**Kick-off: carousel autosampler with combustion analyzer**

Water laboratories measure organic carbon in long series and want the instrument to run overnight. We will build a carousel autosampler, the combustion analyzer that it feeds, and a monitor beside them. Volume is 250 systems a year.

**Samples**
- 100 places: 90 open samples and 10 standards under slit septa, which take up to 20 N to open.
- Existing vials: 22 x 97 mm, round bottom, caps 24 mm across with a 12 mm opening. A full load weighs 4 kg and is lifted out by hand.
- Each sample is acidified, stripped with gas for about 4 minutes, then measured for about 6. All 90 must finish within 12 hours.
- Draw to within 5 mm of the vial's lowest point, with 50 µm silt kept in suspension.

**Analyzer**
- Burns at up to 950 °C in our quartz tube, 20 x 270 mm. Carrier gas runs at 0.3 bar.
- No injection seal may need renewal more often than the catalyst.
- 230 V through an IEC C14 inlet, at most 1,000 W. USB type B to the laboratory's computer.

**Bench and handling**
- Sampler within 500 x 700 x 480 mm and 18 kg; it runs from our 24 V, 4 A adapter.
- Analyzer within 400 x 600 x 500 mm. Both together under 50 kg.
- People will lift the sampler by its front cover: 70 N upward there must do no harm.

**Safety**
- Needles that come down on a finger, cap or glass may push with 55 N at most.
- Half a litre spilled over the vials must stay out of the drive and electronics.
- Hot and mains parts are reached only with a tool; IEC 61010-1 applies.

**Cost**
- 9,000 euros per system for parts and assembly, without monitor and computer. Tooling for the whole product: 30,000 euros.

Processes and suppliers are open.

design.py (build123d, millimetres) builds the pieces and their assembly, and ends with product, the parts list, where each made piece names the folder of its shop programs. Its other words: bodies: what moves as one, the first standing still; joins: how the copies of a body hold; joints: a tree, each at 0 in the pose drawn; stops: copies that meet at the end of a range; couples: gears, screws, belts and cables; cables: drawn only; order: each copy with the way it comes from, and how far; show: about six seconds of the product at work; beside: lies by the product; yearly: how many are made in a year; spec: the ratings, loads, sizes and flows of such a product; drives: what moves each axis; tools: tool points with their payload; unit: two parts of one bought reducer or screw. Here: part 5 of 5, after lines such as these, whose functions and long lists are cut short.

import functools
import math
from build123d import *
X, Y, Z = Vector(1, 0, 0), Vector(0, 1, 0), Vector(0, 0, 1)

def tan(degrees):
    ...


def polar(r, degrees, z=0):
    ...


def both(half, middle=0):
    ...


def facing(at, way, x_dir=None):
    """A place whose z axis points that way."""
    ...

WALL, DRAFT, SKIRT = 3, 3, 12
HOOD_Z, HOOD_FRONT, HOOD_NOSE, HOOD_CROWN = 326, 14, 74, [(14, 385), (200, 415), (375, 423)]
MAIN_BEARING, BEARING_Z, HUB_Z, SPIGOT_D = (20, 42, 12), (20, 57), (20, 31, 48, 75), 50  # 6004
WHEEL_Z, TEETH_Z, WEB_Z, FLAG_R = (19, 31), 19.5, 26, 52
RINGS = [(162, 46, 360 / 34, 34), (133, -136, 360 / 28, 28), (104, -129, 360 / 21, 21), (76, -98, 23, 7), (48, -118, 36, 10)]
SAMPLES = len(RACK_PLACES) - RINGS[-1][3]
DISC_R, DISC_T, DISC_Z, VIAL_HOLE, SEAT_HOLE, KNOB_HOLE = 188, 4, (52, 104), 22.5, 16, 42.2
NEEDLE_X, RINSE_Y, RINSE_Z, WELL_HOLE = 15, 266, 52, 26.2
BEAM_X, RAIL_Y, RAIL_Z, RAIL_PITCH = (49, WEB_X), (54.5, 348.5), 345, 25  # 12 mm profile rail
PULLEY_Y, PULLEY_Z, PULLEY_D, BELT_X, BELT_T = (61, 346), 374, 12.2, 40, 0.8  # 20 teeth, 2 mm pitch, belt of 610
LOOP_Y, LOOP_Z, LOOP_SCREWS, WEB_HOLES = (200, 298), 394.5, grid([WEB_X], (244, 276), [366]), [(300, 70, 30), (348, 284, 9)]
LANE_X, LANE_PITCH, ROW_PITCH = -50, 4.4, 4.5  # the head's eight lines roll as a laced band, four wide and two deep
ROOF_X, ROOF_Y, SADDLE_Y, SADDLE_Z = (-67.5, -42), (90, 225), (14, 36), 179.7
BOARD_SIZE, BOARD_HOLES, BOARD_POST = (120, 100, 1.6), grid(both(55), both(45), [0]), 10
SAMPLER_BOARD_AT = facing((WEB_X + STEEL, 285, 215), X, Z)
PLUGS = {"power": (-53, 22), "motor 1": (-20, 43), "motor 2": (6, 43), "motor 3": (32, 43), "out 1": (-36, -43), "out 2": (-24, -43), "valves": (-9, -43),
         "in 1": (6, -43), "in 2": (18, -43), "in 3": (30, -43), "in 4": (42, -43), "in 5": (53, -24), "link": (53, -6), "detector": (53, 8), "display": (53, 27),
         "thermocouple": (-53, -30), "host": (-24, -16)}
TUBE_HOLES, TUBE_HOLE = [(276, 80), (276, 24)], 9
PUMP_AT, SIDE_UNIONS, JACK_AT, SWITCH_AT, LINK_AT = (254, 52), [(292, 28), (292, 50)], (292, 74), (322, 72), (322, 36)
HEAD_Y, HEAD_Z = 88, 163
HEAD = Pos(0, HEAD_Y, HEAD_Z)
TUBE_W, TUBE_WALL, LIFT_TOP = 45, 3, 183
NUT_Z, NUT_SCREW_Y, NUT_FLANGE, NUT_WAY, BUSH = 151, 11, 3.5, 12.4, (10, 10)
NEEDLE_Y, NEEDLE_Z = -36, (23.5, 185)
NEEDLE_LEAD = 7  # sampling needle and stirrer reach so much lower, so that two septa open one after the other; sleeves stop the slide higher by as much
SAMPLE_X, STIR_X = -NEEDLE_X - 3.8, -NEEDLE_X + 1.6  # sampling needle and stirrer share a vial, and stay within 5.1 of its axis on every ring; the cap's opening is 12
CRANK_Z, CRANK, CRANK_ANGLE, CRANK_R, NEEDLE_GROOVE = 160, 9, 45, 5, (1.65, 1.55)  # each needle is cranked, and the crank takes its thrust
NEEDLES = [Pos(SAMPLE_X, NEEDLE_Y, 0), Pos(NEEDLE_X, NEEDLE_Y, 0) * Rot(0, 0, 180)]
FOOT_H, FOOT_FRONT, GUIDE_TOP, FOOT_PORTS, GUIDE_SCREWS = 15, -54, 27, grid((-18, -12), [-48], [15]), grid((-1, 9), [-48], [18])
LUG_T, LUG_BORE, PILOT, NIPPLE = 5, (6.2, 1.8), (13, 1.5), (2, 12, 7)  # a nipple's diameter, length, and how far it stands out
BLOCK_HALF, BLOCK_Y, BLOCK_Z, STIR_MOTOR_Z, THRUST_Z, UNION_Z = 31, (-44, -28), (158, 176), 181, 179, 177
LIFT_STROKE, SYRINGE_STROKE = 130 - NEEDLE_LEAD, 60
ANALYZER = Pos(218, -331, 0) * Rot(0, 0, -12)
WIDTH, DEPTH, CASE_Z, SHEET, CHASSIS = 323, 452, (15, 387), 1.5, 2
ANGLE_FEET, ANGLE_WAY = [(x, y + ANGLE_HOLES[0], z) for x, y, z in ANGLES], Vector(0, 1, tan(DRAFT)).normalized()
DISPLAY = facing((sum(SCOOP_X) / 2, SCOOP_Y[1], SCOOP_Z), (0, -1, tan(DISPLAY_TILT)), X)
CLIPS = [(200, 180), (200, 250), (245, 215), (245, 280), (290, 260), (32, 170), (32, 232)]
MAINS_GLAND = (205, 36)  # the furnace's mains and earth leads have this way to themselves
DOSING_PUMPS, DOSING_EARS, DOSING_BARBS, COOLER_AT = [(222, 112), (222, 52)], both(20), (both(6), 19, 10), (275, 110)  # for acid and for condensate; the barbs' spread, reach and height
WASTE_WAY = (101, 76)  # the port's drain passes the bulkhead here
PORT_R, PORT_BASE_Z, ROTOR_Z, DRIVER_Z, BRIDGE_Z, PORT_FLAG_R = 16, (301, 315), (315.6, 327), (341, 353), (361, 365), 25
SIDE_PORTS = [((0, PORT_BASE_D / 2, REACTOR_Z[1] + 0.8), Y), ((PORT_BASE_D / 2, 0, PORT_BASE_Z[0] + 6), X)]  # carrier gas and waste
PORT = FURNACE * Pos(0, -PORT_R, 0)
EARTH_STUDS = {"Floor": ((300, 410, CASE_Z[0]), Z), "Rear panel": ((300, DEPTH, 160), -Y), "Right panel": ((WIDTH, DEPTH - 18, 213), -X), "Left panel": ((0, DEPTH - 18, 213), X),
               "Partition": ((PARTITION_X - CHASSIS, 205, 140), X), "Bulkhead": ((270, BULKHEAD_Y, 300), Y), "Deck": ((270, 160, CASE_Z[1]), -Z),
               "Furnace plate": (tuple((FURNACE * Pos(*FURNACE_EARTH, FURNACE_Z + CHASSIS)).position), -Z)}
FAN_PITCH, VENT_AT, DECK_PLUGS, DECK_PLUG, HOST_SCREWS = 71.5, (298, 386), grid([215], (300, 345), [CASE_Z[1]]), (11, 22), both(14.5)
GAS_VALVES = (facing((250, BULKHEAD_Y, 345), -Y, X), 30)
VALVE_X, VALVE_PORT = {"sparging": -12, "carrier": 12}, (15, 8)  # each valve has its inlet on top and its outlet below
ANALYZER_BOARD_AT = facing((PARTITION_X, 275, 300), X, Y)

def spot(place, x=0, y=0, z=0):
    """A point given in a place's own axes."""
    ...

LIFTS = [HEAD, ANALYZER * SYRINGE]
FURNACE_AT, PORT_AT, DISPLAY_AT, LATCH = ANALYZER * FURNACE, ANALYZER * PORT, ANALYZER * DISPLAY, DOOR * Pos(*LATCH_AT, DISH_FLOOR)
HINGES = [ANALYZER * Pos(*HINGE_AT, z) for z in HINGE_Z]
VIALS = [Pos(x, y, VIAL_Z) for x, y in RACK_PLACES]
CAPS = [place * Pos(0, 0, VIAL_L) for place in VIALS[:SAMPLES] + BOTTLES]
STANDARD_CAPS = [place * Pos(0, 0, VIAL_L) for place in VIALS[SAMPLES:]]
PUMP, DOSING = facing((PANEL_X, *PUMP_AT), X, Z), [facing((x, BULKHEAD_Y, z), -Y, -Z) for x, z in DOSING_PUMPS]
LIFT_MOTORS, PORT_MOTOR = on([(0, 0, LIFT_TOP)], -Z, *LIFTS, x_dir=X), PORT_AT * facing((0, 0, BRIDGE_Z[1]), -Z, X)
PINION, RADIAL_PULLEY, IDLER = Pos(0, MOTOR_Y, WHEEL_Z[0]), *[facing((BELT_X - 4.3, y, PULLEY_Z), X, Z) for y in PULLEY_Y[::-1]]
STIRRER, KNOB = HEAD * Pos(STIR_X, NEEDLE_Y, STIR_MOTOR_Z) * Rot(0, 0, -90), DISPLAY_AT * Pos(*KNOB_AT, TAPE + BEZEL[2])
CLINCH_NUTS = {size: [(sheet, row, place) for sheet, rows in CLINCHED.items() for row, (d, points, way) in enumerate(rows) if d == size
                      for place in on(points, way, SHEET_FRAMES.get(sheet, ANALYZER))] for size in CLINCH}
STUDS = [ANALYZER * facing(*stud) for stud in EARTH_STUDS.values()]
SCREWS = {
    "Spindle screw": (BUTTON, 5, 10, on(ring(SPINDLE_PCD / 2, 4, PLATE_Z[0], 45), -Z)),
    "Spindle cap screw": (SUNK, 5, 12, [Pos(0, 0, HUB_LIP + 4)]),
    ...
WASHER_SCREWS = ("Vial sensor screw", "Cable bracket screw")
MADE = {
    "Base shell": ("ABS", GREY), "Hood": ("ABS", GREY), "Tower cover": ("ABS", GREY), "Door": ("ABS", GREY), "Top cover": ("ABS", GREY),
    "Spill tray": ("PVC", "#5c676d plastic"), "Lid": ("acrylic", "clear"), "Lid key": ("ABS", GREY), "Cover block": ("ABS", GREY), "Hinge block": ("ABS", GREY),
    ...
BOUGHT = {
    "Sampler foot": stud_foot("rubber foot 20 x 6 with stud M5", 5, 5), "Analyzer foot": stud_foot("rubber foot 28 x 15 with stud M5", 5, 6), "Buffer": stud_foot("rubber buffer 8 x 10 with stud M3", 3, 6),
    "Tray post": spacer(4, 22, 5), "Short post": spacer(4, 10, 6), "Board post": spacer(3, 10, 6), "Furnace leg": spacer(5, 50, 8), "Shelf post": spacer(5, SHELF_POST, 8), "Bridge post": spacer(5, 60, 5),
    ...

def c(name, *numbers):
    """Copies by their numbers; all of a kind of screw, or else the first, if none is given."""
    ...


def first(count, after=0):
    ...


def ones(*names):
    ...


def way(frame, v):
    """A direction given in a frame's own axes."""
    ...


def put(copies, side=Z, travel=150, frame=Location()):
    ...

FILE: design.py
def drive(name, *numbers):
    """Screws of one kind that point the same way."""
    _, _, length, places = SCREWS[name]
    return put(c(name, *numbers), Z, length + 12, places[numbers[0] - 1 if numbers else 0])


def group(name, start, *steps):
    return {"group": name, "steps": [{"put": [start] if isinstance(start, str) else start}, *steps]}


def clinched(sheet):
    """The steps that press a sheet's nuts in, row by row."""
    rows = {}
    for d, nuts in CLINCH_NUTS.items():
        for n, (host, row, place) in enumerate(nuts, 1):
            if host == sheet:
                rows.setdefault(row, put([], Z, 6, place))["put"].append(f"M{d} clinch nut-{n}")
    return list(rows.values())


def earthed(sheet):
    n = list(EARTH_STUDS).index(sheet)
    return [put(f"Earth stud-{n + 1}", -Z, 15, STUDS[n]), *[put(f"{name}-{n + 1}", Z, 15, STUDS[n]) for name in ("Earth lug", "Earth nut")]]


def lift_parts(n):
    """Copies of lift unit n: those that stand, those of the slide, and those that turn."""
    two, four = first(2, 2 * n - 2), first(4, 4 * n - 4)
    still = [f"{name}-{n}" for name in ("Lift tube", "Bottom block", "Top block", "Screw bearing outer", "Lift motor")]
    still += c("Guide rod", *two) + c("Lift motor screw", *four) + c("Tube screw", *two) + c("Fork sensor", 2 + n) + c("Lift fork screw", *two)
    nut = ones("Nut plate", "Nut plate screw") + c("Plate bush", 1, 2) + c("Magnet", *first(4)) if n == 1 else c("Nut screw")
    return still, [f"Slide-{n}", f"Lead nut-{n}", *c("Bush", *four), *nut], [f"Lead screw-{n}", f"Screw bearing inner-{n}"]


def lift_steps(n):
    """The head's nut comes on its plate; the syringe's is screwed to the slide."""
    frame, two, head = LIFTS[n - 1], first(2, 2 * n - 2), n == 1
    nut = [put("@nut plate", -Z, 200)] if head else [put("Lead nut-2", -Z, 200, frame), drive("Nut screw")]
    return [*[group("nut plate", "Nut plate-1", put(c("Plate bush", 1, 2), -Z, 20), put("Lead nut-1", Z, 30), drive("Nut plate screw"))] * head,
            group(f"slide {n}", f"Slide-{n}", put(c("Bush", 4 * n - 3, 4 * n - 1), -Z, 20, frame), put(c("Bush", 4 * n - 2, 4 * n), Z, 20, frame), *[put(c("Magnet", *first(4)), -Z, 20)] * head),
            group(f"bottom {n}", f"Bottom block-{n}", put([f"Screw bearing inner-{n}", f"Screw bearing outer-{n}"], Z, 20, frame), put(c("Guide rod", *two), Z, 20, frame), *[put(c("Foot dowel", 1, 2), -Y, 20), put(c("Slide stop", 1, 2), Z, 200)] * head),
            group(f"lift {n}", [f"Lift motor-{n}", f"Lead screw-{n}"], put(f"Top block-{n}", -Z, 200, frame), drive("Lift motor screw", *first(4, 4 * n - 4)),
                  put(f"@slide {n}", -Z, 200, frame), *nut, put(f"Lift tube-{n}", -Z, 200, frame), put(f"@bottom {n}", -Z, 200, frame),
                  drive("Tube screw", *two), put(f"Fork sensor-{2 + n}", Y, 30, frame), drive("Lift fork screw", *two))]


def analyzer(copies, side=Z, travel=150):
    return put(copies, side, travel, ANALYZER)


RACK_VIALS, ALL_CAPS = c("Vial", *first(len(VIALS))), c("Cap", *first(SAMPLES))
STANDARDS = first(len(STANDARD_CAPS))
SAMPLER_ORDER = [
    {"put": ["Base plate-1"]}, put(c("Sampler foot", *first(4)), -Z, 20), put("Spindle-1"), drive("Spindle screw"), put("Fork sensor-1"), drive("Fork screw", 1, 2),
    group("hub", "Hub-1", put(c("Drive pin", *first(3))), put(["Main bearing inner-2", "Main bearing outer-2"], -Z), put(ones("Bearing sleeve", "Inner sleeve"), -Z), put(["Main bearing inner-1", "Main bearing outer-1"], -Z),
          put("Carousel wheel-1", -Z), drive("Wheel screw"), put("Carousel flag-1", -Z)),
    put("@hub"), put("Spindle cap-1"), drive("Spindle cap screw"),
    group("motor bracket", "Motor bracket-1", *clinched("Motor bracket")), group("tower frame", "Tower frame-1", *clinched("Tower frame")),
    group("carousel motor", ones("Carousel motor", "Carousel rotor"), put("Pinion-1", -Z), drive("Pinion screw"), put("@motor bracket", -Z), drive("Carousel motor screw")),
    put("@carousel motor"), {"put": ["Carousel belt-1"], "in_place": "threaded"}, drive("Bracket screw"), put(c("Tray post", *first(6))),
    put("@tower frame"), drive("Frame screw"), put("Frame grommet-1", X, 30), put(c("Board post", *first(4)), X), put("Board-1", X), drive("Board screw", *first(4)),
    group("socket panel", "Socket panel-1", *clinched("Socket panel"), put("Pump-1", X), drive("Pump screw", 1, 2), put("Link socket-1", -X), drive("Socket screw", 1, 2),
          put(c("Fine union", 1, 2), X), put(c("Union nut", 1, 2), -X),
          put("Supply socket-1", X), put("Supply socket nut-1", -X), put("Switch-1", X), put(c("Tube grommet", 1, 2), X, 30)),
    put("@socket panel", X), put(c("Panel screw"), Z, 400),
    group("base shell", "Base shell-1", put("Lid key-1"), put(c("Bottle well", 1, 2))),
    put("@base shell", Z, 400), put("Spill tray-1"), put(c("Tray seal", *first(6))), drive("Tray screw"), put("Platter-1"), drive("Platter screw"),
    put(c("Short post", 1, 2), -X, 30), put("Liner-1", Z, 300), drive("Liner screw"),
    group("rack", "Rack boss-1", put(c("Rack dowel", 1, 2), -Z), put(c("Rack dowel", 3, 4)), put("Lower disc-1", -Z), drive("Lower boss screw"), put(c("Rack spacer", *first(6))), drive("Lower spacer screw"), put("Upper disc-1"), drive("Upper boss screw"), drive("Upper spacer screw")),
    # In use, lid, rack and vials come and go with the head parked at the rinse place; here they go in before the head
    put("@rack"), put(c("Vial", *first(len(VIALS) + 2))), put(c("Septum", *STANDARDS), Z, 30), put(c("Cap", *first(len(CAPS))) + c("Standard cap", *STANDARDS), Z, 30), put("Lid-1"),
    *lift_steps(1),
    *[group(f"needle {n}", needle, put(f"Needle union-{n}")) for n, needle in enumerate(ones("Sampling needle", "Sparging needle"), 1)],
    group("needles", "Needle block-1", put("Stirrer coupling-1", -Y), put("Thrust washer-1", -Y), put(ones("Stirrer motor", "Stirrer shaft")), drive("Stirrer screw"),
          put("Stirring rod-1", -Z), drive("Coupling screw"), put("@needle 1", -Y), put("@needle 2", -Y), put(c("Needle clamp", 1, 2), -Y), drive("Needle screw")),
    group("foot", "Head foot-1", drive("Wash plug", *first(4)), drive("Wash plug", 5, 6), drive("Wash plug", 7, 8), put(c("Wash nipple", 1, 2), Z, 20)),
    *[group(f"side screw {n}", screw, put(f"Side washer-{n}", X, 20)) for n, screw in enumerate(ones(*WASHER_SCREWS), 1)],
    group("head", "@lift 1", drive("Tube screw", 5, 6), put("@foot", -Y), drive("Foot screw"), put("Needle guide-1", Z, 50), drive("Guide screw"), put("@needles", Z, 250), drive("Needle block screw"),
          put("Vial sensor-1", -X), put("@side screw 1", -X, 30), put("@side screw 2", -X, 30), put("Cable clip-1", -X), put("Cable bracket-1", -X), put("@side screw 3", -X, 30)),
    group("radial motor", ones("Radial motor", "Radial rotor"), put("Radial pulley-1", -X), drive("Pulley screw")),
    group("beam", "Beam-1", put("Rail-1", -X), drive("Rail screw"), put("Guide block-2", -Y), put("Guide block-1", -Y), put(c("Buffer", 1, 2), -X), put("Fork sensor-2", -X), drive("Fork screw", 3, 4),
          put("@radial motor", X), drive("Radial motor screw"), put(ones("Idler", "Idler axle"), -X), drive("Idler screw"), put("Idler nut-1", X),
          put("Carriage-1", -X), drive("Carriage screw"), put(ones("Radial flag", "Head dowel"), -X), {"put": ["Radial belt-1"], "in_place": "threaded"},
          {"put": ["Belt clamp-1"], "path": [[0, 0, 2], [-60, 0, 0]]}, drive("Clamp screw"), put("@head", -X), drive("Head screw"), put("Loop bracket-1"), drive("Loop bracket screw")),
    put("@beam", Z, 300), put(c("Beam dowel", 1, 2), X), drive("Beam screw"),
    group("tower cover", "Tower cover-1", put("Baffle-1", -Y, 200), put(c("Tower peg", *first(3)), -Z, 80)), put("@tower cover", Z, 300), drive("Tower cover screw"),
    group("nose block", "Nose block-1", put("Nose insert-1", Z, 20)),
    group("hood", "Hood-1", put("Cover block-1", X, 30), put("Cover block-2", -X, 30), put("@nose block", Y, 30)), put("@hood"), drive("Hood screw"), put("Nose washer-1", -Z, 20), drive("Nose screw"),
]
ANALYZER_ORDER = [
    *lift_steps(2),
    group("fittings", "Fitting plate-1", analyzer(c("Fine union", *first(3, 2)) + c("Union", *first(3)), -X), analyzer(c("Union nut", *first(6, 2)), X)),
    group("furnace", "Furnace plate-1", put("Furnace shell-1"), *earthed("Furnace plate"), put("Lead bush-1", Z, 250), put(c("Furnace leg", *first(4)), -Z), put(c("Tie post", *first(4))),
          put(ones("Heater", "Insulation"), Z, 250), put("Furnace plate-2"), put(c("Shelf post", *first(4)))),
    group("port drive", "Port bridge-1", put(ones("Port motor", "Port shaft")), drive("Port motor screw"), put("Port driver-1", -Z), drive("Driver screw"),
          put(c("Driver pin", 1, 2), -Z), analyzer("Fork sensor-5", -X, 50), analyzer("Fork sensor-6", -Y, 50), drive("Port fork screw")),
    group("port", "Port shelf-1", put(c("Shelf pin", 1, 2), -Z), put("Reactor seal-2"), put("Port base-1"), drive("Port base screw"), analyzer("Gas nut-1", Y), analyzer("Waste nut-1", X),
          put(c("Port seal", *first(3))), put(c("Port seat", *first(3))), put("Port rotor-1"), put("Port flag-1"), put("Flag nut-1"), put("Nozzle-1"), put("Tube nut-1"),
          put("Port washer-1"), put("Port spring-1"), put("Port pivot-1"), put(c("Bridge post", *first(4))), put("@port drive"), drive("Bridge screw")),
    group("vessel", "Acid reactor-1", put("Check valve-1", -Z)),
    group("bulkhead", "Bulkhead-1", *clinched("Bulkhead"), *earthed("Bulkhead"), analyzer([*c("Grommet", *first(4)), "Tube grommet-4"], -Y), analyzer("Selector valve-1", -Y), drive("Wet part screw", 1, 2), put(ones("Syringe barrel", "Syringe plunger"), -Z, 300),
          analyzer("@lift 2", -Y), drive("Syringe drive screw"), drive("Syringe tube screw"), put("Plunger holder-1", -Z), drive("Holder screw"),
          analyzer(c("Pipe clip", *first(len(CLIPS))), -Y), drive("Clip screw"), put("@vessel", Z, 260), put(ones("Trap", "Scrubber", "Filter"), Z, 260),  # they snap in from the front
          analyzer([*ones("Cooler", "Gas valves", "Sparge throttle", "Acid tee"), *c("Dosing pump", 1, 2)], -Y), drive("Wet part screw", *first(8, 2)), drive("Pump screw", *first(4, 2))),
    group("partition", "Partition-1", *clinched("Partition"), *earthed("Partition"),
          analyzer(c("Grommet", 5, 6), X), analyzer("Mains gland-1", X), analyzer("Gland nut-1", -X), analyzer(ones("Power supply", "Heater relay", "Detector", "Flow controller"), X), drive("Electrics screw"),
          analyzer(c("Board post", *first(4, 4)), X), analyzer("Board-2", X), drive("Board screw", *first(4, 4))),
    group("rear panel", "Rear panel-1", *earthed("Rear panel"), analyzer([*c("Fan", 1, 2), "Regulator-1", "Link socket-2", "Host socket-1"], -Y), drive("Fan screw"), drive("Regulator screw"), analyzer(["Mains inlet-1", "Union-4"], Y), drive("Socket screw", *first(4, 2)),
          analyzer("Union nut-9", -Y)),
    group("door", "Door-1", analyzer(c("Hinge block", 1, 2), Y), *[analyzer([f"Fixed leaf-{n}", f"Moving leaf-{n}"], Y) for n in (1, 2)], drive("Door screw"),
          analyzer(ones("Latch", "Latch handle"), -Y), analyzer("Latch nut-1", Y), analyzer("Latch tongue-1", Y), drive("Tongue screw")),
    group("right side", "Right panel-1", *earthed("Right panel"), analyzer("@door", -Y), analyzer(c("Hinge screw"), Y, 500)),
    group("left panel", "Left panel-1", *earthed("Left panel"), analyzer("Door strip-1", -Y)),
    group("top cover", "Top cover-1", analyzer("Cover block-3", X, 30), analyzer("Cover block-4", -X, 30), put("Bezel tape-1", Z, 150, DISPLAY_AT), put("Display bezel-1", Z, 150, DISPLAY_AT),
          put(ones("Display", "Encoder shaft"), Z, 150, DISPLAY_AT), put("Knob-1", Z, 150, DISPLAY_AT), put("Knob screw-1", Y, 150, KNOB)),
    group("deck", "Deck-1", *clinched("Deck"), *earthed("Deck"), put(c("Deck plug", 1, 2)), put(c("Cover angle", *first(4))), drive("Cover angle screw"), analyzer(c("Short post", 3, 4), ANGLE_WAY, 30)),
    group("analyzer", "Floor-1", *clinched("Floor"), *earthed("Floor"),
          put(c("Analyzer foot", *first(4)), -Z), put("Tube grommet-3", Z, 30), put("@fittings"), drive("Fitting plate screw"), put("Reactor socket-1"), drive("Reactor socket screw"), analyzer("Outlet nut-1", -Y),
          put("Reactor washer-1"), put("Reactor seal-1"), put("@furnace"), drive("Leg screw"), put("Reactor-1", Z, 300), put("@port"), drive("Shelf screw"),
          put("@bulkhead", Z, 450), put("@partition", Z, 450), drive("Floor screw"), put("@deck"), drive("Deck screw"),
          analyzer("@rear panel", Y), drive("Rear screw"), analyzer("@right side", X, 400), drive("Right screw"),
          analyzer("@left panel", -X), drive("Left screw"), put(c("Cover strip", 1, 2)),
          {"put": ["@top cover"], "path": [way(ANALYZER, Y * 10), [0, 0, 150]]}, drive("Top cover screw")),
    put("@analyzer", Z, 500), put(ones("Monitor stand", "Monitor back", "Monitor bezel", "Monitor screen"), Z, 500),
]


def joined(how, host, copies):
    return [[copy, host, how] for copy in ([copies] if isinstance(copies, str) else copies)]


JOINS = [
    *[[f"M{d} clinch nut-{n}", f"{sheet}-1", "press"] for d, nuts in CLINCH_NUTS.items() for n, (sheet, _, _) in enumerate(nuts, 1)],
    *[[f"Earth stud-{n}", f"{sheet}-1", "press"] for n, sheet in enumerate(EARTH_STUDS, 1)],
    *joined("press", "Hub-1", [*c("Main bearing outer", 1, 2), *c("Drive pin", *first(3))]), *joined("press", "Rack boss-1", c("Rack dowel", *first(4))), *joined("press", "Carousel wheel-1", "Carousel flag-1"),
    *joined("glue", "Base shell-1", ["Lid key-1", *c("Bottle well", 1, 2)]), *joined("snap", "Socket panel-1", "Switch-1"),
    *joined("rests", "Platter-1", "Lower disc-1"), *joined("rests", "Lower disc-1", RACK_VIALS), ["Lid-1", "Base shell-1", "rests"],
    *[[f"Vial-{len(VIALS) + n}", f"Bottle well-{n}", "rests"] for n in (1, 2)],
    *joined("press", "Beam-1", c("Beam dowel", 1, 2)), *joined("press", "Carriage-1", ones("Radial flag", "Head dowel")), *joined("glue", "Lift tube-1", "Cable clip-1"),
    *[join for n in (1, 2) for join in joined("press", f"Slide-{n}", c("Bush", *first(4, 4 * n - 4))) + joined("press", f"Bottom block-{n}", [f"Screw bearing outer-{n}", *c("Guide rod", 2 * n - 1, 2 * n)])
      + joined("press", f"Lead screw-{n}", f"Screw bearing inner-{n}")],
    *joined("press", "Bottom block-1", c("Foot dowel", 1, 2)), *joined("glue", "Bottom block-1", c("Slide stop", 1, 2)), *joined("press", "Nut plate-1", c("Plate bush", 1, 2)), *joined("magnet", "Nut plate-1", c("Magnet", *first(4))),
    *joined("glue", "Head foot-1", c("Wash nipple", 1, 2)), *joined("glue", "Slide-1", c("Magnet", *first(4))),  # epoxy
    ["Nose insert-1", "Nose block-1", "press"],  # pressed in hot
    *[[f"Needle union-{n}", needle, "crimp"] for n, needle in enumerate(ones("Sampling needle", "Sparging needle"), 1)],  # its nut swages the ferrule onto the needle
    ["Check valve-1", "Acid reactor-1", "press"],  # its stem is pushed into the seal of the screw cap
    ["Furnace shell-1", "Furnace plate-1", "weld"], *joined("press", "Port shelf-1", c("Shelf pin", 1, 2)),  # the weld also earths the shell
    *joined("glue", "Tower cover-1", ["Baffle-1", *c("Tower peg", *first(3))]), *joined("glue", "Hood-1", [*c("Cover block", 1, 2), "Nose block-1"]), *joined("glue", "Top cover-1", [*c("Cover block", 3, 4), "Bezel tape-1"]),
    *joined("glue", "Display bezel-1", ones("Bezel tape", "Display")),
    *joined("press", "Reactor-1", c("Reactor seal", 1, 2)), *joined("press", "Port driver-1", c("Driver pin", 1, 2)),
    *joined("snap", "Bulkhead-1", [*c("Grommet", *first(4)), "Tube grommet-4"]), *joined("snap", "Partition-1", c("Grommet", 5, 6)), *joined("snap", "Deck-1", c("Deck plug", 1, 2)), ["Mains inlet-1", "Rear panel-1", "snap"],
    *joined("snap", "Socket panel-1", c("Tube grommet", 1, 2)), ["Tube grommet-3", "Floor-1", "snap"], ["Frame grommet-1", "Tower frame-1", "snap"],
    *joined("clamp", "Acid reactor-1", c("Pipe clip", 1, 2)), *joined("clamp", "Scrubber-1", c("Pipe clip", 3, 4)), *joined("clamp", "Filter-1", "Pipe clip-5"), *joined("clamp", "Trap-1", c("Pipe clip", 6, 7)),
    *joined("glue", "Door-1", c("Hinge block", 1, 2)), ["Door strip-1", "Left panel-1", "glue"], *joined("glue", "Deck-1", c("Cover strip", 1, 2)),
]

HEAD_LIFT, SYRINGE_LIFT = lift_parts(1), lift_parts(2)
BODIES = {
    "frame": ["Base plate-1"],
    "carousel": ones("Hub", "Bearing sleeve", "Carousel wheel", "Carousel flag", "Platter", "Wheel screw", "Platter screw", "Lower disc", "Upper disc", "Rack boss", "Lower boss screw",
                     "Upper boss screw", "Lower spacer screw", "Upper spacer screw") + c("Main bearing outer", 1, 2) + c("Rack spacer", *first(6)) + RACK_VIALS + ALL_CAPS
                + c("Standard cap", *STANDARDS) + c("Septum", *STANDARDS) + c("Drive pin", *first(3)) + c("Rack dowel", *first(4)),
    "carousel rotor": ones("Carousel rotor", "Pinion", "Pinion screw"),
    "head": HEAD_LIFT[0] + c("Slide stop", 1, 2) + c("Guide block", 1, 2) + c("Tube screw", 5, 6) + c("Wash nipple", 1, 2) + c("Foot dowel", 1, 2) + c("Side washer", 1, 2, 3) + ones("Carriage", "Carriage screw", "Radial flag", "Head dowel", "Belt clamp", "Clamp screw", "Head screw", "Head foot", "Foot screw", "Wash plug", "Needle guide",
                                                                                  "Guide screw", "Vial sensor", "Vial sensor screw", "Cable clip", "Cable bracket", "Cable bracket screw"),
    "radial rotor": ones("Radial rotor", "Radial pulley", "Pulley screw"), "idler": ones("Idler"),
    "needle slide": HEAD_LIFT[1] + ones("Sampling needle", "Sparging needle") + c("Needle union", 1, 2) + c("Needle clamp", 1, 2) + ones("Needle block", "Needle block screw", "Needle screw", "Stirrer motor", "Stirrer screw"),
    "lift rotor": HEAD_LIFT[2], "stirrer": ones("Stirrer shaft", "Stirrer coupling", "Coupling screw", "Stirring rod", "Thrust washer"),
    "syringe slide": SYRINGE_LIFT[1] + ones("Plunger holder", "Holder screw", "Syringe plunger"), "syringe rotor": SYRINGE_LIFT[2],
    "port rotor": ones("Port shaft", "Port driver", "Driver screw", "Port rotor", "Port flag", "Flag nut", "Nozzle", "Tube nut") + c("Driver pin", 1, 2),
    "door": ones("Door", "Door screw", "Latch", "Latch nut") + c("Hinge block", 1, 2) + c("Moving leaf", 1, 2),
    "latch": ones("Latch handle", "Latch tongue", "Tongue screw"), "knob": ones("Encoder shaft", "Knob", "Knob screw"),
}


def joint(name, kind, base, moves, place, axis=Z, **more):
    return {"name": name, "type": kind, "on": base, "moves": moves, "at": spot(place), "axis": way(place, axis), **more}


def reach(ring_number):
    """The radial place at which both needles stand over neighbouring vials of a ring."""
    return round(math.sqrt(RINGS[ring_number][0] ** 2 - NEEDLE_X**2) - HEAD_Y - NEEDLE_Y, 2)


def turn_to(ring_number, vial):
    """The carousel's angle that brings a vial of a ring under the sparging needle, and the next one under the sampling needle."""
    _, start, step, _ = RINGS[ring_number]
    return round((90 - start - (vial + 0.5) * step + 180) % 360 - 180, 2)


RINSE = RINSE_Y - HEAD_Y - NEEDLE_Y
DOOR_SWING = 132
JOINTS = [
    joint("carousel", "hinge", "frame", "carousel", Pos(0, 0, HUB_Z[2])), joint("carousel rotor", "hinge", "frame", "carousel rotor", PINION),
    joint("radial", "slide", "frame", "head", Pos(BELT_X, HEAD_Y, RAIL_Z), Y, range=[-7, RINSE]),
    joint("radial rotor", "hinge", "frame", "radial rotor", RADIAL_PULLEY), joint("idler", "hinge", "frame", "idler", IDLER),
    joint("lift", "slide", "head", "needle slide", HEAD * Pos(0, 0, NUT_Z), range=[-LIFT_STROKE, 0], after={"radial": RINSE}),  # or over any pair of vials
    joint("lift rotor", "hinge", "head", "lift rotor", HEAD * Pos(0, 0, LIFT_TOP)),
    joint("stirrer", "hinge", "needle slide", "stirrer", STIRRER),
    joint("syringe", "slide", "frame", "syringe slide", LIFTS[1] * Pos(0, 0, NUT_Z), -Z, range=[0, SYRINGE_STROKE]), joint("syringe rotor", "hinge", "frame", "syringe rotor", LIFT_MOTORS[1]),
    joint("port", "hinge", "frame", "port rotor", PORT_AT * Pos(0, 0, ROTOR_Z[1]), range=[0, 90]),
    joint("door", "hinge", "frame", "door", HINGES[0], range=[0, DOOR_SWING], after={"latch": 90}),
    joint("latch", "hinge", "door", "latch", LATCH, range=[0, 90], holds_by=ones("Latch", "Latch handle")), joint("knob", "hinge", "frame", "knob", KNOB),
]

WIRE, LIVE, NEUTRAL, EARTH, TUBE, THIN_TUBE = "black rubber", "brown plastic", "blue plastic", "green plastic", "#dfe6ec plastic", "clear"


def run(d, points, body="frame", frame=Location()):
    """Points and directions along a line of corners, each rounded to more than three diameters."""
    points = [Vector(spot(frame, *p)) for p in points]
    ways = [(b - a).normalized() for a, b in zip(points, points[1:])]
    through = [(points[0], ways[0])]
    for corner, before, after in zip(points[1:], ways, ways[1:]):
        cut = 3.4 * d * tan(before.get_angle(after) / 2)
        through += [(corner - before * cut, before), (corner + after * cut, after)]
    return [[body, [round(u, 2) for u in p], [round(u, 4) for u in w]] for p, w in through + [(points[-1], ways[-1])]]


def lead(d, finish, *points, frame=Location(), then=()):
    """then: further runs, each on a body that moves, with a free loop before it."""
    return {"d": d, "finish": finish, "through": run(d, points, "frame", frame) + [p for body, more in then for p in run(d, more, body)]}


def plug(name, x, board=SAMPLER_BOARD_AT):
    """From a board's plug straight out to x."""
    start = spot(board, *PLUGS[name], BOARD_POST + BOARD_SIZE[2])
    return start, (x, *start[1:])


def to_head(lane, d, finish, rise, on_head, on_slide=None):
    """Up the tower, over the loop bracket, under its arm, and round a rolling loop to the saddle."""
    x, row, y = LANE_X - LANE_PITCH * (lane % 4), ROW_PITCH * (lane // 4), LOOP_Y[1] - 38 + LANE_PITCH * lane
    top, under, low, up = LOOP_Z + 2.2 + row, LOOP_Z - SHEET - 1.7 - ROW_PITCH + row, HEAD_Z + SADDLE_Z + 1.8 + ROW_PITCH - row, rise[-1][0]
    over = [(up, y, rise[-1][2] + 45), (up, y, top), (x, y, top), (x, ROOF_Y[1] + 8, under), (x, ROOF_Y[1] - 8, under)]
    return lead(d, finish, *rise, *over, then=[("head", [(x, HEAD_Y + SADDLE_Y[0], low), (x, on_head[0], low), *on_head[1:]])] + [("needle slide", on_slide)] * bool(on_slide))


def down_the_head(port, leave, over):
    x, y, z = spot(HEAD, *port)
    return [leave, (-45.5, leave, over), (-45.5, y, over), (x - 2, y, over), (x - 2, y, 325), (x + 3, y - 2, 262), (x, y, z + 26), (x, y, z + NIPPLE[2])]


def hanging(x, leave, over):
    """To the start of a loop that hangs beside the head and follows the slide; it stays in front of the liner."""
    return [leave, (x, leave, over), (x, 77, over), (x, 77, 316)]


def into_needle(n):
    """Down into a needle's union."""
    x, y, z = spot(HEAD * NEEDLES[n], -CRANK, 0, 2 * NEEDLE_Z[1] - UNION_Z + 2)
    return [(x, y, z + 9 * (n + 1)), (x, y, z)]


SAMPLER_CABLES = [
    lead(2, LIVE, (144, 293.5, 74), (128, 293.5, 74), (128, 322, 74.5), (139.9, 322, 74.5)),
    lead(2, LIVE, (139.9, 322, 69.5), (122, 322, 69.5), (122, 322, 130), *plug("power", 122)[::-1]),
    lead(2, WIRE, (144, 290.5, 74), (116, 290.5, 74), (116, 290.5, 130), *plug("power", 116)[::-1]),
    lead(4, WIRE, *plug("link", 104), (104, 291, 180), (104, 322, 140), (104, 322, 36), (145, 322, 36)),
    lead(3, WIRE, *plug("out 1", 96), (96, 328, 150), (96, 254, 110), (96, *PUMP_AT), (113, *PUMP_AT)),
    lead(4, WIRE, *plug("motor 1", 90), (90, 242, 150), (90, 304, 105), (90, 304, 76), (28.2, 304, 76)),
    lead(4, WIRE, *plug("motor 2", 110), (110, 242, 320), (90, 300, 374), (90, 324.85, 374)),
    lead(2.5, WIRE, *plug("in 1", 91), (91, 229, 200), (91, 229, 18), (91, 190, 18), (FLAG_R, 150, 13), (FLAG_R, 3, 13)),
    lead(2.5, WIRE, *plug("in 2", 88), (88, 348, 260), (88, 348, 284), (46, 348, 284), (46, 358, 298), (46, 358, 314), (46, 344, 314)),
    to_head(0, 4, WIRE, plug("motor 3", 98), [120, (-30, 146, 372), (0, 146, 378), (0, 109.15, 378)]),
    to_head(1, 2.5, WIRE, plug("in 3", 94), [122, (4.4, 136, 354), (4.4, 136, 328.5), (4.4, 112.5, 328.5)]),
    to_head(2, 3, WIRE, plug("in 4", 100), [116, (-31, 116, 358), (-31, 92, 358), (-31, 92, 315), (-27.2, 92, 285), (-27.2, 92, 257), (-27.2, 85, 248.5)]),
    to_head(3, 2.5, WIRE, plug("out 2", 113), hanging(-42, 112, 361), [(-42, 52, 345), (-42, 52, 380), (STIR_X, 52, 380), (STIR_X, 52, 370)]),
    to_head(4, 3.2, TUBE, [(168, 278, 60), (168, 295, 60), (198, 295, 62), (198, *TUBE_HOLES[0]), (132, *TUBE_HOLES[0]), (132, 274, 200)], down_the_head(FOOT_PORTS[1], 118, 367)),
    to_head(5, 3.2, TUBE, [(176, 278, 44), (176, 295, 44), (200, 297, 43), (200, *TUBE_HOLES[1]), (107, *TUBE_HOLES[1]), (107, 276, 200)], down_the_head(FOOT_PORTS[0], 123, 371)),
    to_head(6, 1.6, THIN_TUBE, [(139, *SIDE_UNIONS[0]), (110, *SIDE_UNIONS[0]), (110, 298, 200)], hanging(-36, 109, 345), [(-36, 55, 345), (-39.5, 55, 367), *into_needle(0)]),
    to_head(7, 1.6, THIN_TUBE, [(139, *SIDE_UNIONS[1]), (125, *SIDE_UNIONS[1]), (125, 304, 200)], hanging(-39, 112, 345), [(-39, 49, 345), (-39, 46, 376), *into_needle(1)]),
]


def inside(d, finish, *points, **more):
    return lead(d, finish, *points, frame=ANALYZER, **more)


def socket(name, x):
    return plug(name, x, ANALYZER_BOARD_AT)


def under_deck(n, dy, low):
    """Up into one of the deck's connectors."""
    x, y, z = DECK_PLUGS[n]
    return (x, y + dy, low), (x, y + dy, z - 12)


def over_deck(n, dy):
    x, y, z = DECK_PLUGS[n]
    return (x, y + dy, z + 14), (x, y + dy, z + 31)

def through_valve(gas):
    """A gas valve's inlet and outlet."""
    return [spot(GAS_VALVES[0], VALVE_X[gas], y, VALVE_PORT[1]) for y in both(VALVE_PORT[0])[::-1]]


def barbs(n):
    """A dosing pump's suction and delivery barbs."""
    spread, reach, high = DOSING_BARBS
    return [spot(DOSING[n], x, -reach, high) for x in spread[::-1]]


def ahead(point, way, length):
    return tuple(Vector(point) + way * length)


def in_gland(x, angle):
    dy, dz, _ = polar(2.1, angle)
    return x, MAINS_GLAND[0] + dy, MAINS_GLAND[1] + dz


(CARRIER_IN, CARRIER_OUT), (SPARGE_IN, SPARGE_OUT) = through_valve("carrier"), through_valve("sparging")
(ACID_IN, ACID_OUT), (DRAIN_IN, DRAIN_OUT) = barbs(0), barbs(1)
GAS_NUT, WASTE_NUT = (spot(PORT * facing(*port), z=9) for port in SIDE_PORTS)
ACID_MOTOR, DRAIN_MOTOR = (spot(place, z=-35) for place in DOSING)
COOLING_COIL = [tuple(Vector(48, 150, 30) + Vector(polar(18, 45 - 45 * k, 1.5 * k))) for k in range(36)]


ANALYZER_CABLES = [
    inside(6, WIRE, (245, 424, 60), (245, 277, 60), (206, 277, 60)),
    inside(3, LIVE, (256, 424, 54), (256, 243, 63), (214, 243, 63)),
    # The furnace's leads are double-insulated silicone wire; the gland grips them, and a ceramic bush takes them through the plate
    inside(3, LIVE, (214, 217, 63), (234, 217, 63), in_gland(234, 30), in_gland(176, 30), (148, 250, 40), (148, 250, 71)),
    inside(3, NEUTRAL, (262, 424, 54), in_gland(262, 150), in_gland(176, 150), (142, 222, 38), (142, 250, 40), (142, 250, 71)),
    # Earth: from the inlet to the rear panel's stud, on to the floor's, and from there to partition, right and left panel;
    # from the partition to furnace, bulkhead and deck, and to the supply's 0 V. The sheet is left bare under each lug
    inside(3, EARTH, (270, 424, 64), (270, 402, 64), (292, 420, 165.6), (300, 432, 165.6), (300, 449.7, 165.6)),
    inside(3, EARTH, (294.4, 410, 17.8), (294.4, 410, 50), (310, 380, 145.6), (310, 205, 145.6), (192.8, 205, 145.6)),
    inside(3, EARTH, (300, 415.6, 17.8), (300, 415.6, 45), (300, 425, 154.4), (300, 449.7, 154.4)),
    inside(3, EARTH, (305.6, 410, 17.8), (305.6, 410, 150), (290, 434, 207.4), (320.2, 434, 207.4)),
    inside(3, EARTH, (300, 404.4, 17.8), (300, 404.4, 45), (288, 414, 110), (230, 446.5, 213), (90, 446.5, 213), (40, 446.5, 218.6), (25, 434, 218.6), (2.3, 434, 218.6)),
    inside(3, EARTH, (192.8, 205, 134.4), (242, 205, 134.4), in_gland(242, 270), in_gland(174, 270), (163, 219.4, 45), (163, 219.4, 66.2)),
    inside(3, EARTH, (192.8, 199.4, 140), (206, 199.4, 140), (208, 160, 170), (270, 145, 294.4), (270, 122.8, 294.4)),
    inside(3, EARTH, (270, 122.8, 305.6), (270, 154.4, 305.6), (270, 154.4, 384.2)),
    inside(2.5, EARTH, (206, 277, 82), (228, 277, 82), (228, 258, 140), (228, 210.6, 140), (192.8, 210.6, 140)),
    inside(5, WIRE, (206, 277, 100), (256, 277, 100), (256, 222, 200), *socket("power", 256)[::-1]),
    inside(4, WIRE, (206, 277, 110), (254, 277, 110), (257, 215, 128), (257, 177, 128)),
    inside(2.5, WIRE, (206, 277, 118), (284, 277, 118), (284, 410, 284), (284, 425.5, 284)),
    inside(2.5, WIRE, (206, 277, 90), (264, 277, 90), (264, 179, 348), (170, 179, 348), (170, 410, 356), (124, 410, 356), (124, 425.5, 356)),
    inside(3, WIRE, *socket("out 1", 249), (249, 243, 107), (214, 243, 107)),
    inside(3, WIRE, *socket("out 2", 252), (252, 192, 200), (240, 168, 150), (222, 168, 112), ACID_MOTOR),
    inside(3, WIRE, *[ahead(p, Y, -2) for p in socket("valves", 300)], (300, 264, 189), (300, 60, 189), (305, 60, 345), (305, 94, 345), (271.5, 94, 345)),
    inside(3, WIRE, *[ahead(p, Y, 2) for p in socket("valves", 304)], (304, 268, 120), (290, 196, 68), (240, 196, 60), (222, 168, 52), DRAIN_MOTOR),
    inside(4, WIRE, *socket("motor 1", 226), (226, 182, 300), (226, 182, 64), (174, 182, 64), (174, 150, 46), (174, 97.5, 46), (156.15, 97.5, 46)),
    inside(4, WIRE, *socket("motor 2", 226), *under_deck(0, -6, 361)),
    inside(4, WIRE, *socket("motor 3", 232), (232, 171, 345), (120, 171, 345), (93, 166, 330), (93, 160, 300)),
    inside(2.5, WIRE, *socket("in 1", 216), (216, 177, 220), (216, 177.5, 62), (170, 177.5, 62), (170, 150, 41), (170, 97.5, 41), (174, 97.5, 97.5), (159.5, 97.5, 97.5)),
    inside(2.5, WIRE, *socket("in 2", 238), (238, 300, 358), *under_deck(0, 0, 364)),
    inside(2.5, WIRE, *socket("in 3", 241), (241, 306, 358), *under_deck(0, 6, 364)),
    inside(2.5, WIRE, *socket("in 4", 238), (238, 175, 341), (125, 175, 341), (104, 172, 320), (104, 160, 295)),
    inside(2, WIRE, *socket("thermocouple", 244), (244, 186.5, 220), (244, 186.5, 61.5), (180, 186.5, 61.5), (166, 172, 58), (95, 172, 48), (95, 200, 46), (95, 200, 57)),
    inside(3, WIRE, *socket("in 5", 235), (235, 360, 285), (235, 383, 285)),
    inside(4, WIRE, *socket("link", 292), (292, 400, 240), (255, 420, 200), (255, 440.5, 200)),
    inside(4, WIRE, *socket("host", 298), (298, 400, 255), (255, 412, 245), (255, 430.5, 245)),
    inside(4, WIRE, *socket("detector", 268), (268, 405, 230), (268, 405, 185), (242, 405, 185)),
    inside(4, WIRE, *socket("display", 228), *under_deck(1, 0, 358)),
    # Above the deck, port and display unplug, and have slack enough to be lifted first
    inside(4, WIRE, *over_deck(0, -6), (215, 150, 410), (160, 150, 400), (160, 234, 401), (116.15, 234, 401)),
    inside(2.5, WIRE, *over_deck(0, 0), (228, 270, 418), (228, 120, 396), (70, 130, 396), (70, 181, 396), (70, 181, 357), (70, 231, 357)),
    inside(2.5, WIRE, *over_deck(0, 6), (233, 275, 421), (233, 110, 392), (118, 120, 392), (118, 181, 396), (118, 181, 357), (118, 209, 357), (98, 209, 357)),
    inside(4, WIRE, *over_deck(1, 0), (275, 380, 412), (260, 422, 402), (110, 415, 402), (110, 360, 415), spot(DISPLAY, 0, 17, -7)),
    # Carrier gas: inlet, regulator, flow controller, valves, port; then reactor, stainless cooling coil, trap, check valve, acid reactor, cooler, scrubber, filter, detector and vent.
    # Each of the port's three tubes hangs in a loop, so that the port lifts out through the deck
    inside(3.2, TUBE, (60, 434, 120), (60, 410, 120), (60, 410, 148), (60, 435, 148), (60, 435, 162)),
    inside(3.2, TUBE, (60, 435, 198), (60, 435, 240), (175, 446.5, 240), (205, 446.5, 240), (205, 395, 240), (205, 395, 262)),
    inside(3.2, TUBE, (205, 395, 338), (205, 395, 372), (304, 200, 372), (304, 160, 184), (304, 100, 184), (312, 95, 220), (312, 112, 320), (312, 112, 374), ahead(CARRIER_IN, Z, 14), CARRIER_IN),
    inside(1.6, THIN_TUBE, CARRIER_OUT, ahead(CARRIER_OUT, Z, -16), (167, 105, 318), (167, 160, 318), (182, 180, 318), (182, 250, 220), (182, 300, 325), (150, 295, 311.5), ahead(GAS_NUT, Y, 16), GAS_NUT),
    inside(3.2, "stainless steel", (95, 221, 28), (95, 200, 28), (50, 190, 28), *COOLING_COIL, (40, 145, 110), (40, 145, 341), (40, 96, 341), (32, 96, 290), (32, 96, 267)),
    inside(3.2, TUBE, (32, 96, 133), (32, 96, 115), (44, 44, 115), (200, 44, 106), (200, 96, 106), (200, 96, 119)),
    inside(3.2, TUBE, (200, 96, 287), (200, 96, 303), (224, 66, 303), (224, 66, 52), (265, 100, 52), (265, 100, 77)),
    inside(3.2, TUBE, (260, 96, 143), (260, 96, 158), (245, 96, 165), (245, 96, 180)),
    inside(3.2, TUBE, (245, 96, 314), (245, 96, 326), (290, 96, 326), (290, 96, 297)),
    inside(3.2, TUBE, (290, 96, 223), (296, 96, 184), (296, 160, 184), (275, 265, 185), (244, 265, 185)),
    inside(3.2, TUBE, (244, 375, 185), (275, 375, 185), (*VENT_AT, 100), (*VENT_AT, 10)),
    # Sparging gas leaves the regulator before the flow controller, and has a throttle and a valve of its own
    inside(3.2, TUBE, (42, 435, 180), (24, 435, 180), (12, 380, 200), (12, 190, 349), (37, 160, 349), (37, 108, 349), (112, 108, 350)),
    inside(3.2, TUBE, (148, 108, 350), (170, 108, 350), (195, 112, 374), ahead(SPARGE_IN, Z, 14), SPARGE_IN),
    # Liquids: sample, water and acid to the valve; from there to the port and the acid reactor, which the syringe also empties; acid through the pump; waste; sparging gas.
    # The syringe doses acid into a vial through the sampling needle before it is sparged
    inside(1.6, THIN_TUBE, (36, 65, 78), (60, 65, 78), (60, 92, 280), (77, 92, 280)),
    inside(1.6, THIN_TUBE, (36, 90, 78), (52, 90, 78), (52, 100, 292), (77, 100, 292)),
    inside(1.6, THIN_TUBE, (85, 98, 302), (85, 98, 345), (44, 100, 345), (44, 160, 345), (60, 162, 250), (100, 162, 250), (140, 180, 332), (140, 215, 332), then=[("port rotor", [spot(PORT_AT, PORT_R, 0, z) for z in (343.5, 336.5)])]),
    inside(1.6, THIN_TUBE, (109, 96, 292), (170, 90, 300), (180, 62, 290), (180, 62, 167), (200, 62, 167), (200, 73, 167)),
    inside(3.2, TUBE, (36, 65, 61), (52, 65, 61), (52, 112, 45), (65, 112, 45)),
    inside(3.2, TUBE, (85, 112, 45), (100, 112, 45), (100, 62, 61), (182, 62, 67), ahead(ACID_IN, X, -21), ACID_IN),
    inside(1.6, THIN_TUBE, (75, 112, 52), (75, 112, 240), (68, 108, 286), (77, 108, 286)),
    inside(3.2, TUBE, ACID_OUT, ahead(ACID_OUT, X, -24), (175, 50, 150), (175, 50, 263), (200, 50, 263), (200, 73, 263)),
    inside(1.6, THIN_TUBE, SPARGE_OUT, ahead(SPARGE_OUT, Z, -9), (230, 55, 321), (45, 55, 100), (48, 90, 61), (36, 90, 61)),
    # The port's drain has a bore of 1.6 and falls all the way to its union: under 0.1 bar at the syringe's full speed, with a metre more to the bottle
    inside(3.2, TUBE, WASTE_NUT, ahead(WASTE_NUT, X, 35), (175, 300, 230), (175, 170, 130), (WASTE_WAY[0], 150, 84), (WASTE_WAY[0], 132, WASTE_WAY[1]), (WASTE_WAY[0], 98, WASTE_WAY[1]), (62, 65, 44), (36, 65, 44)),
    # The cooler's condensate leaves through a pump of its own, which keeps the gas in; it runs between measurements, and takes a thirtieth of the carrier's flow
    inside(3.2, TUBE, (285, 100, 77), (285, 100, 28), (200, 84, 26), (186, 84, 46), ahead(DRAIN_IN, X, -17), DRAIN_IN),
    inside(3.2, TUBE, DRAIN_OUT, ahead(DRAIN_OUT, X, -21), (180, 70, 56), (100, 58, 30), (60, 60, 28), (60, 90, 44), (36, 90, 44)),
]

product = {
    "name": "Carousel autosampler with combustion analyzer",
    "yearly": 250,
    "pieces": {**{name: {"folder": name.lower().replace(" ", "_"), "material": material, "finish": finish} for name, (material, finish) in MADE.items()}, **BOUGHT},
    "bodies": BODIES, "joins": JOINS, "joints": JOINTS,
    "stops": [{"joint": "door", "at": 0, "between": ["Door-1", "Door strip-1"]}, {"joint": "door", "at": DOOR_SWING, "between": ["Door-1", "Right panel-1"]}],
    "couples": [
        {"follows": "carousel rotor", "drive": "carousel", "between": ["Pinion-1", "Carousel wheel-1"], "belt": "Carousel belt-1"},
        {"follows": "radial rotor", "drive": "radial", "ratio": 360 / 40, "between": ["Radial pulley-1", "Belt clamp-1"], "belt": "Radial belt-1"},
        {"follows": "idler", "drive": "radial rotor", "between": ["Idler-1", "Radial pulley-1"], "belt": "Radial belt-1"},
        {"follows": "lift rotor", "drive": "lift", "ratio": -360 / 4, "between": ["Lead screw-1", "Lead nut-1"], "unit": True},
        {"follows": "syringe rotor", "drive": "syringe", "ratio": -360 / 4, "between": ["Lead screw-2", "Lead nut-2"], "unit": True},
    ],
    "drives": [
        {"joint": "carousel", "by": ones("Carousel motor", "Carousel rotor"), "rated": 2, "peak": 5, "speed": 60},
        {"joint": "radial", "by": ones("Radial motor", "Radial rotor"), "rated": 30, "peak": 55, "speed": 80},
        {"joint": "lift", "by": ["Lift motor-1", "Lead screw-1"], "rated": 100, "peak": 200, "speed": 40},  # at the nut; downward, the magnets pass 52 N at most
        {"joint": "stirrer", "by": ones("Stirrer motor", "Stirrer shaft"), "rated": 0.005, "peak": 0.012, "speed": 12000},
        {"joint": "syringe", "by": ["Lift motor-2", "Lead screw-2"], "rated": 100, "peak": 200, "speed": 20},
        {"joint": "port", "by": ones("Port motor", "Port shaft"), "rated": 0.35, "peak": 0.5, "speed": 90},
    ],
    "tools": [{"on": "Sampling needle-1", "at": spot(HEAD, SAMPLE_X, NEEDLE_Y, NEEDLE_Z[0] - NEEDLE_LEAD), "payload_kg": 0.1}, {"on": "Lower disc-1", "at": (0, 0, DISC_Z[1]), "payload_kg": 4}],
    # Rails: sampler 24 V 4 A from its socket, through the switch and the board's fuse; analyzer 230 V 6.3 A from the fused, switched inlet, and 24 V 6 A from the power supply.
    # Each board makes 5 V 0.5 A for its controller, the sensors and the display. Either switch cuts all drives of its unit; there are no brakes or encoders.
    # The stepper drivers bear 1.5 A uncooled; no motor's winding takes more than 1.2 A, and a driver's fault stops the run.
    # Sampler board: carousel, radial and lift motors on stepper drivers 1 to 3; pump on out 1, stirrer on out 2; home sensors on in 1 to 3, vial sensor on in 4.
    # Analyzer board: syringe, port and selector valve on stepper drivers 1 to 3; heater relay on out 1, acid pump on out 2; carrier valve, sparging valve and condensate pump on outs 3 to 5, at the valves' plug;
    # syringe and port sensors on in 1 to 3, the selector valve's index sensor on in 4, flow controller on in 5 with its set voltage from a converter;
    # the thermocouple on its own amplifier; the computer that shows the peaks on the USB socket. Fans and cooler run from the power supply; the heater's cut-out lies in its live lead.
    # The wash pump feeds the foot's collars with 25 ml/min and sucks 250 ml/min from them, so air flows in through the tools' holes and no water out.
    # The regulator gives 2 bar; behind the flow controller, 150 ml/min of carrier gas run at 0.3 bar.
    # Supply leads, the link cable, the computer with its leads to analyzer and monitor, sample and sparging lines between the two units,
    # and lines to bottles and waste are laid on site: they end here at their sockets and fittings
    "cables": SAMPLER_CABLES + ANALYZER_CABLES,
    "beside": ones("Monitor stand", "Monitor back", "Monitor bezel", "Monitor screen"),
    "order": SAMPLER_ORDER + ANALYZER_ORDER,
    "show": [
        {"move": {"carousel": turn_to(0, 22), "radial": reach(0)}, "seconds": 1.6}, {"move": {"lift": -LIFT_STROKE, "syringe": SYRINGE_STROKE}, "seconds": 1},
        {"move": {"stirrer": 1440, "syringe": 0}, "seconds": 0.8}, {"move": {"lift": 0, "port": 90}, "seconds": 0.9},
        {"move": {"radial": RINSE, "syringe": SYRINGE_STROKE, "carousel": turn_to(2, 10)}, "seconds": 1}, {"move": {"lift": -LIFT_STROKE, "port": 0}, "seconds": 0.8}, {"move": {"lift": 0}, "seconds": 0.7},
    ],
    # The insulation is part of the bought furnace; 80 C is its outer skin, round a winding at 950 C
    "spec": {"grams": 44000, "volts": 230, "watts": 1000, "hot": {"Heater-1": 950, "Insulation-1": 80},  # the mass is an estimate: sampler 14 kg and analyzer 30 kg, without the monitor
             # Half the sampler's weight, if it is lifted by the hood's nose
             "loads": [{"on": "Hood-1", "newtons": 70, "way": [0, 0, 1], "at": [0, HOOD_FRONT + WALL / 2, HOOD_Z]}],
             # Carrier gas, from the port's nut through the reactor to the outlet's nut; flush liquid, from the nozzle to the waste nut
             "flows": [{"of": "air", "bar": 0.3, "in": spot(PORT_AT * facing(*SIDE_PORTS[0]), z=8), "out": spot(FURNACE_AT, 0, -28, 28), "open": {"port": 0}, "bore": 0.8},
                       {"of": "water", "bar": 0.1, "in": spot(PORT_AT, PORT_R, 0, ROTOR_Z[0] + 0.4), "out": spot(PORT_AT * facing(*SIDE_PORTS[1]), z=8), "open": {"port": 0}, "bore": 1.6}]},
}
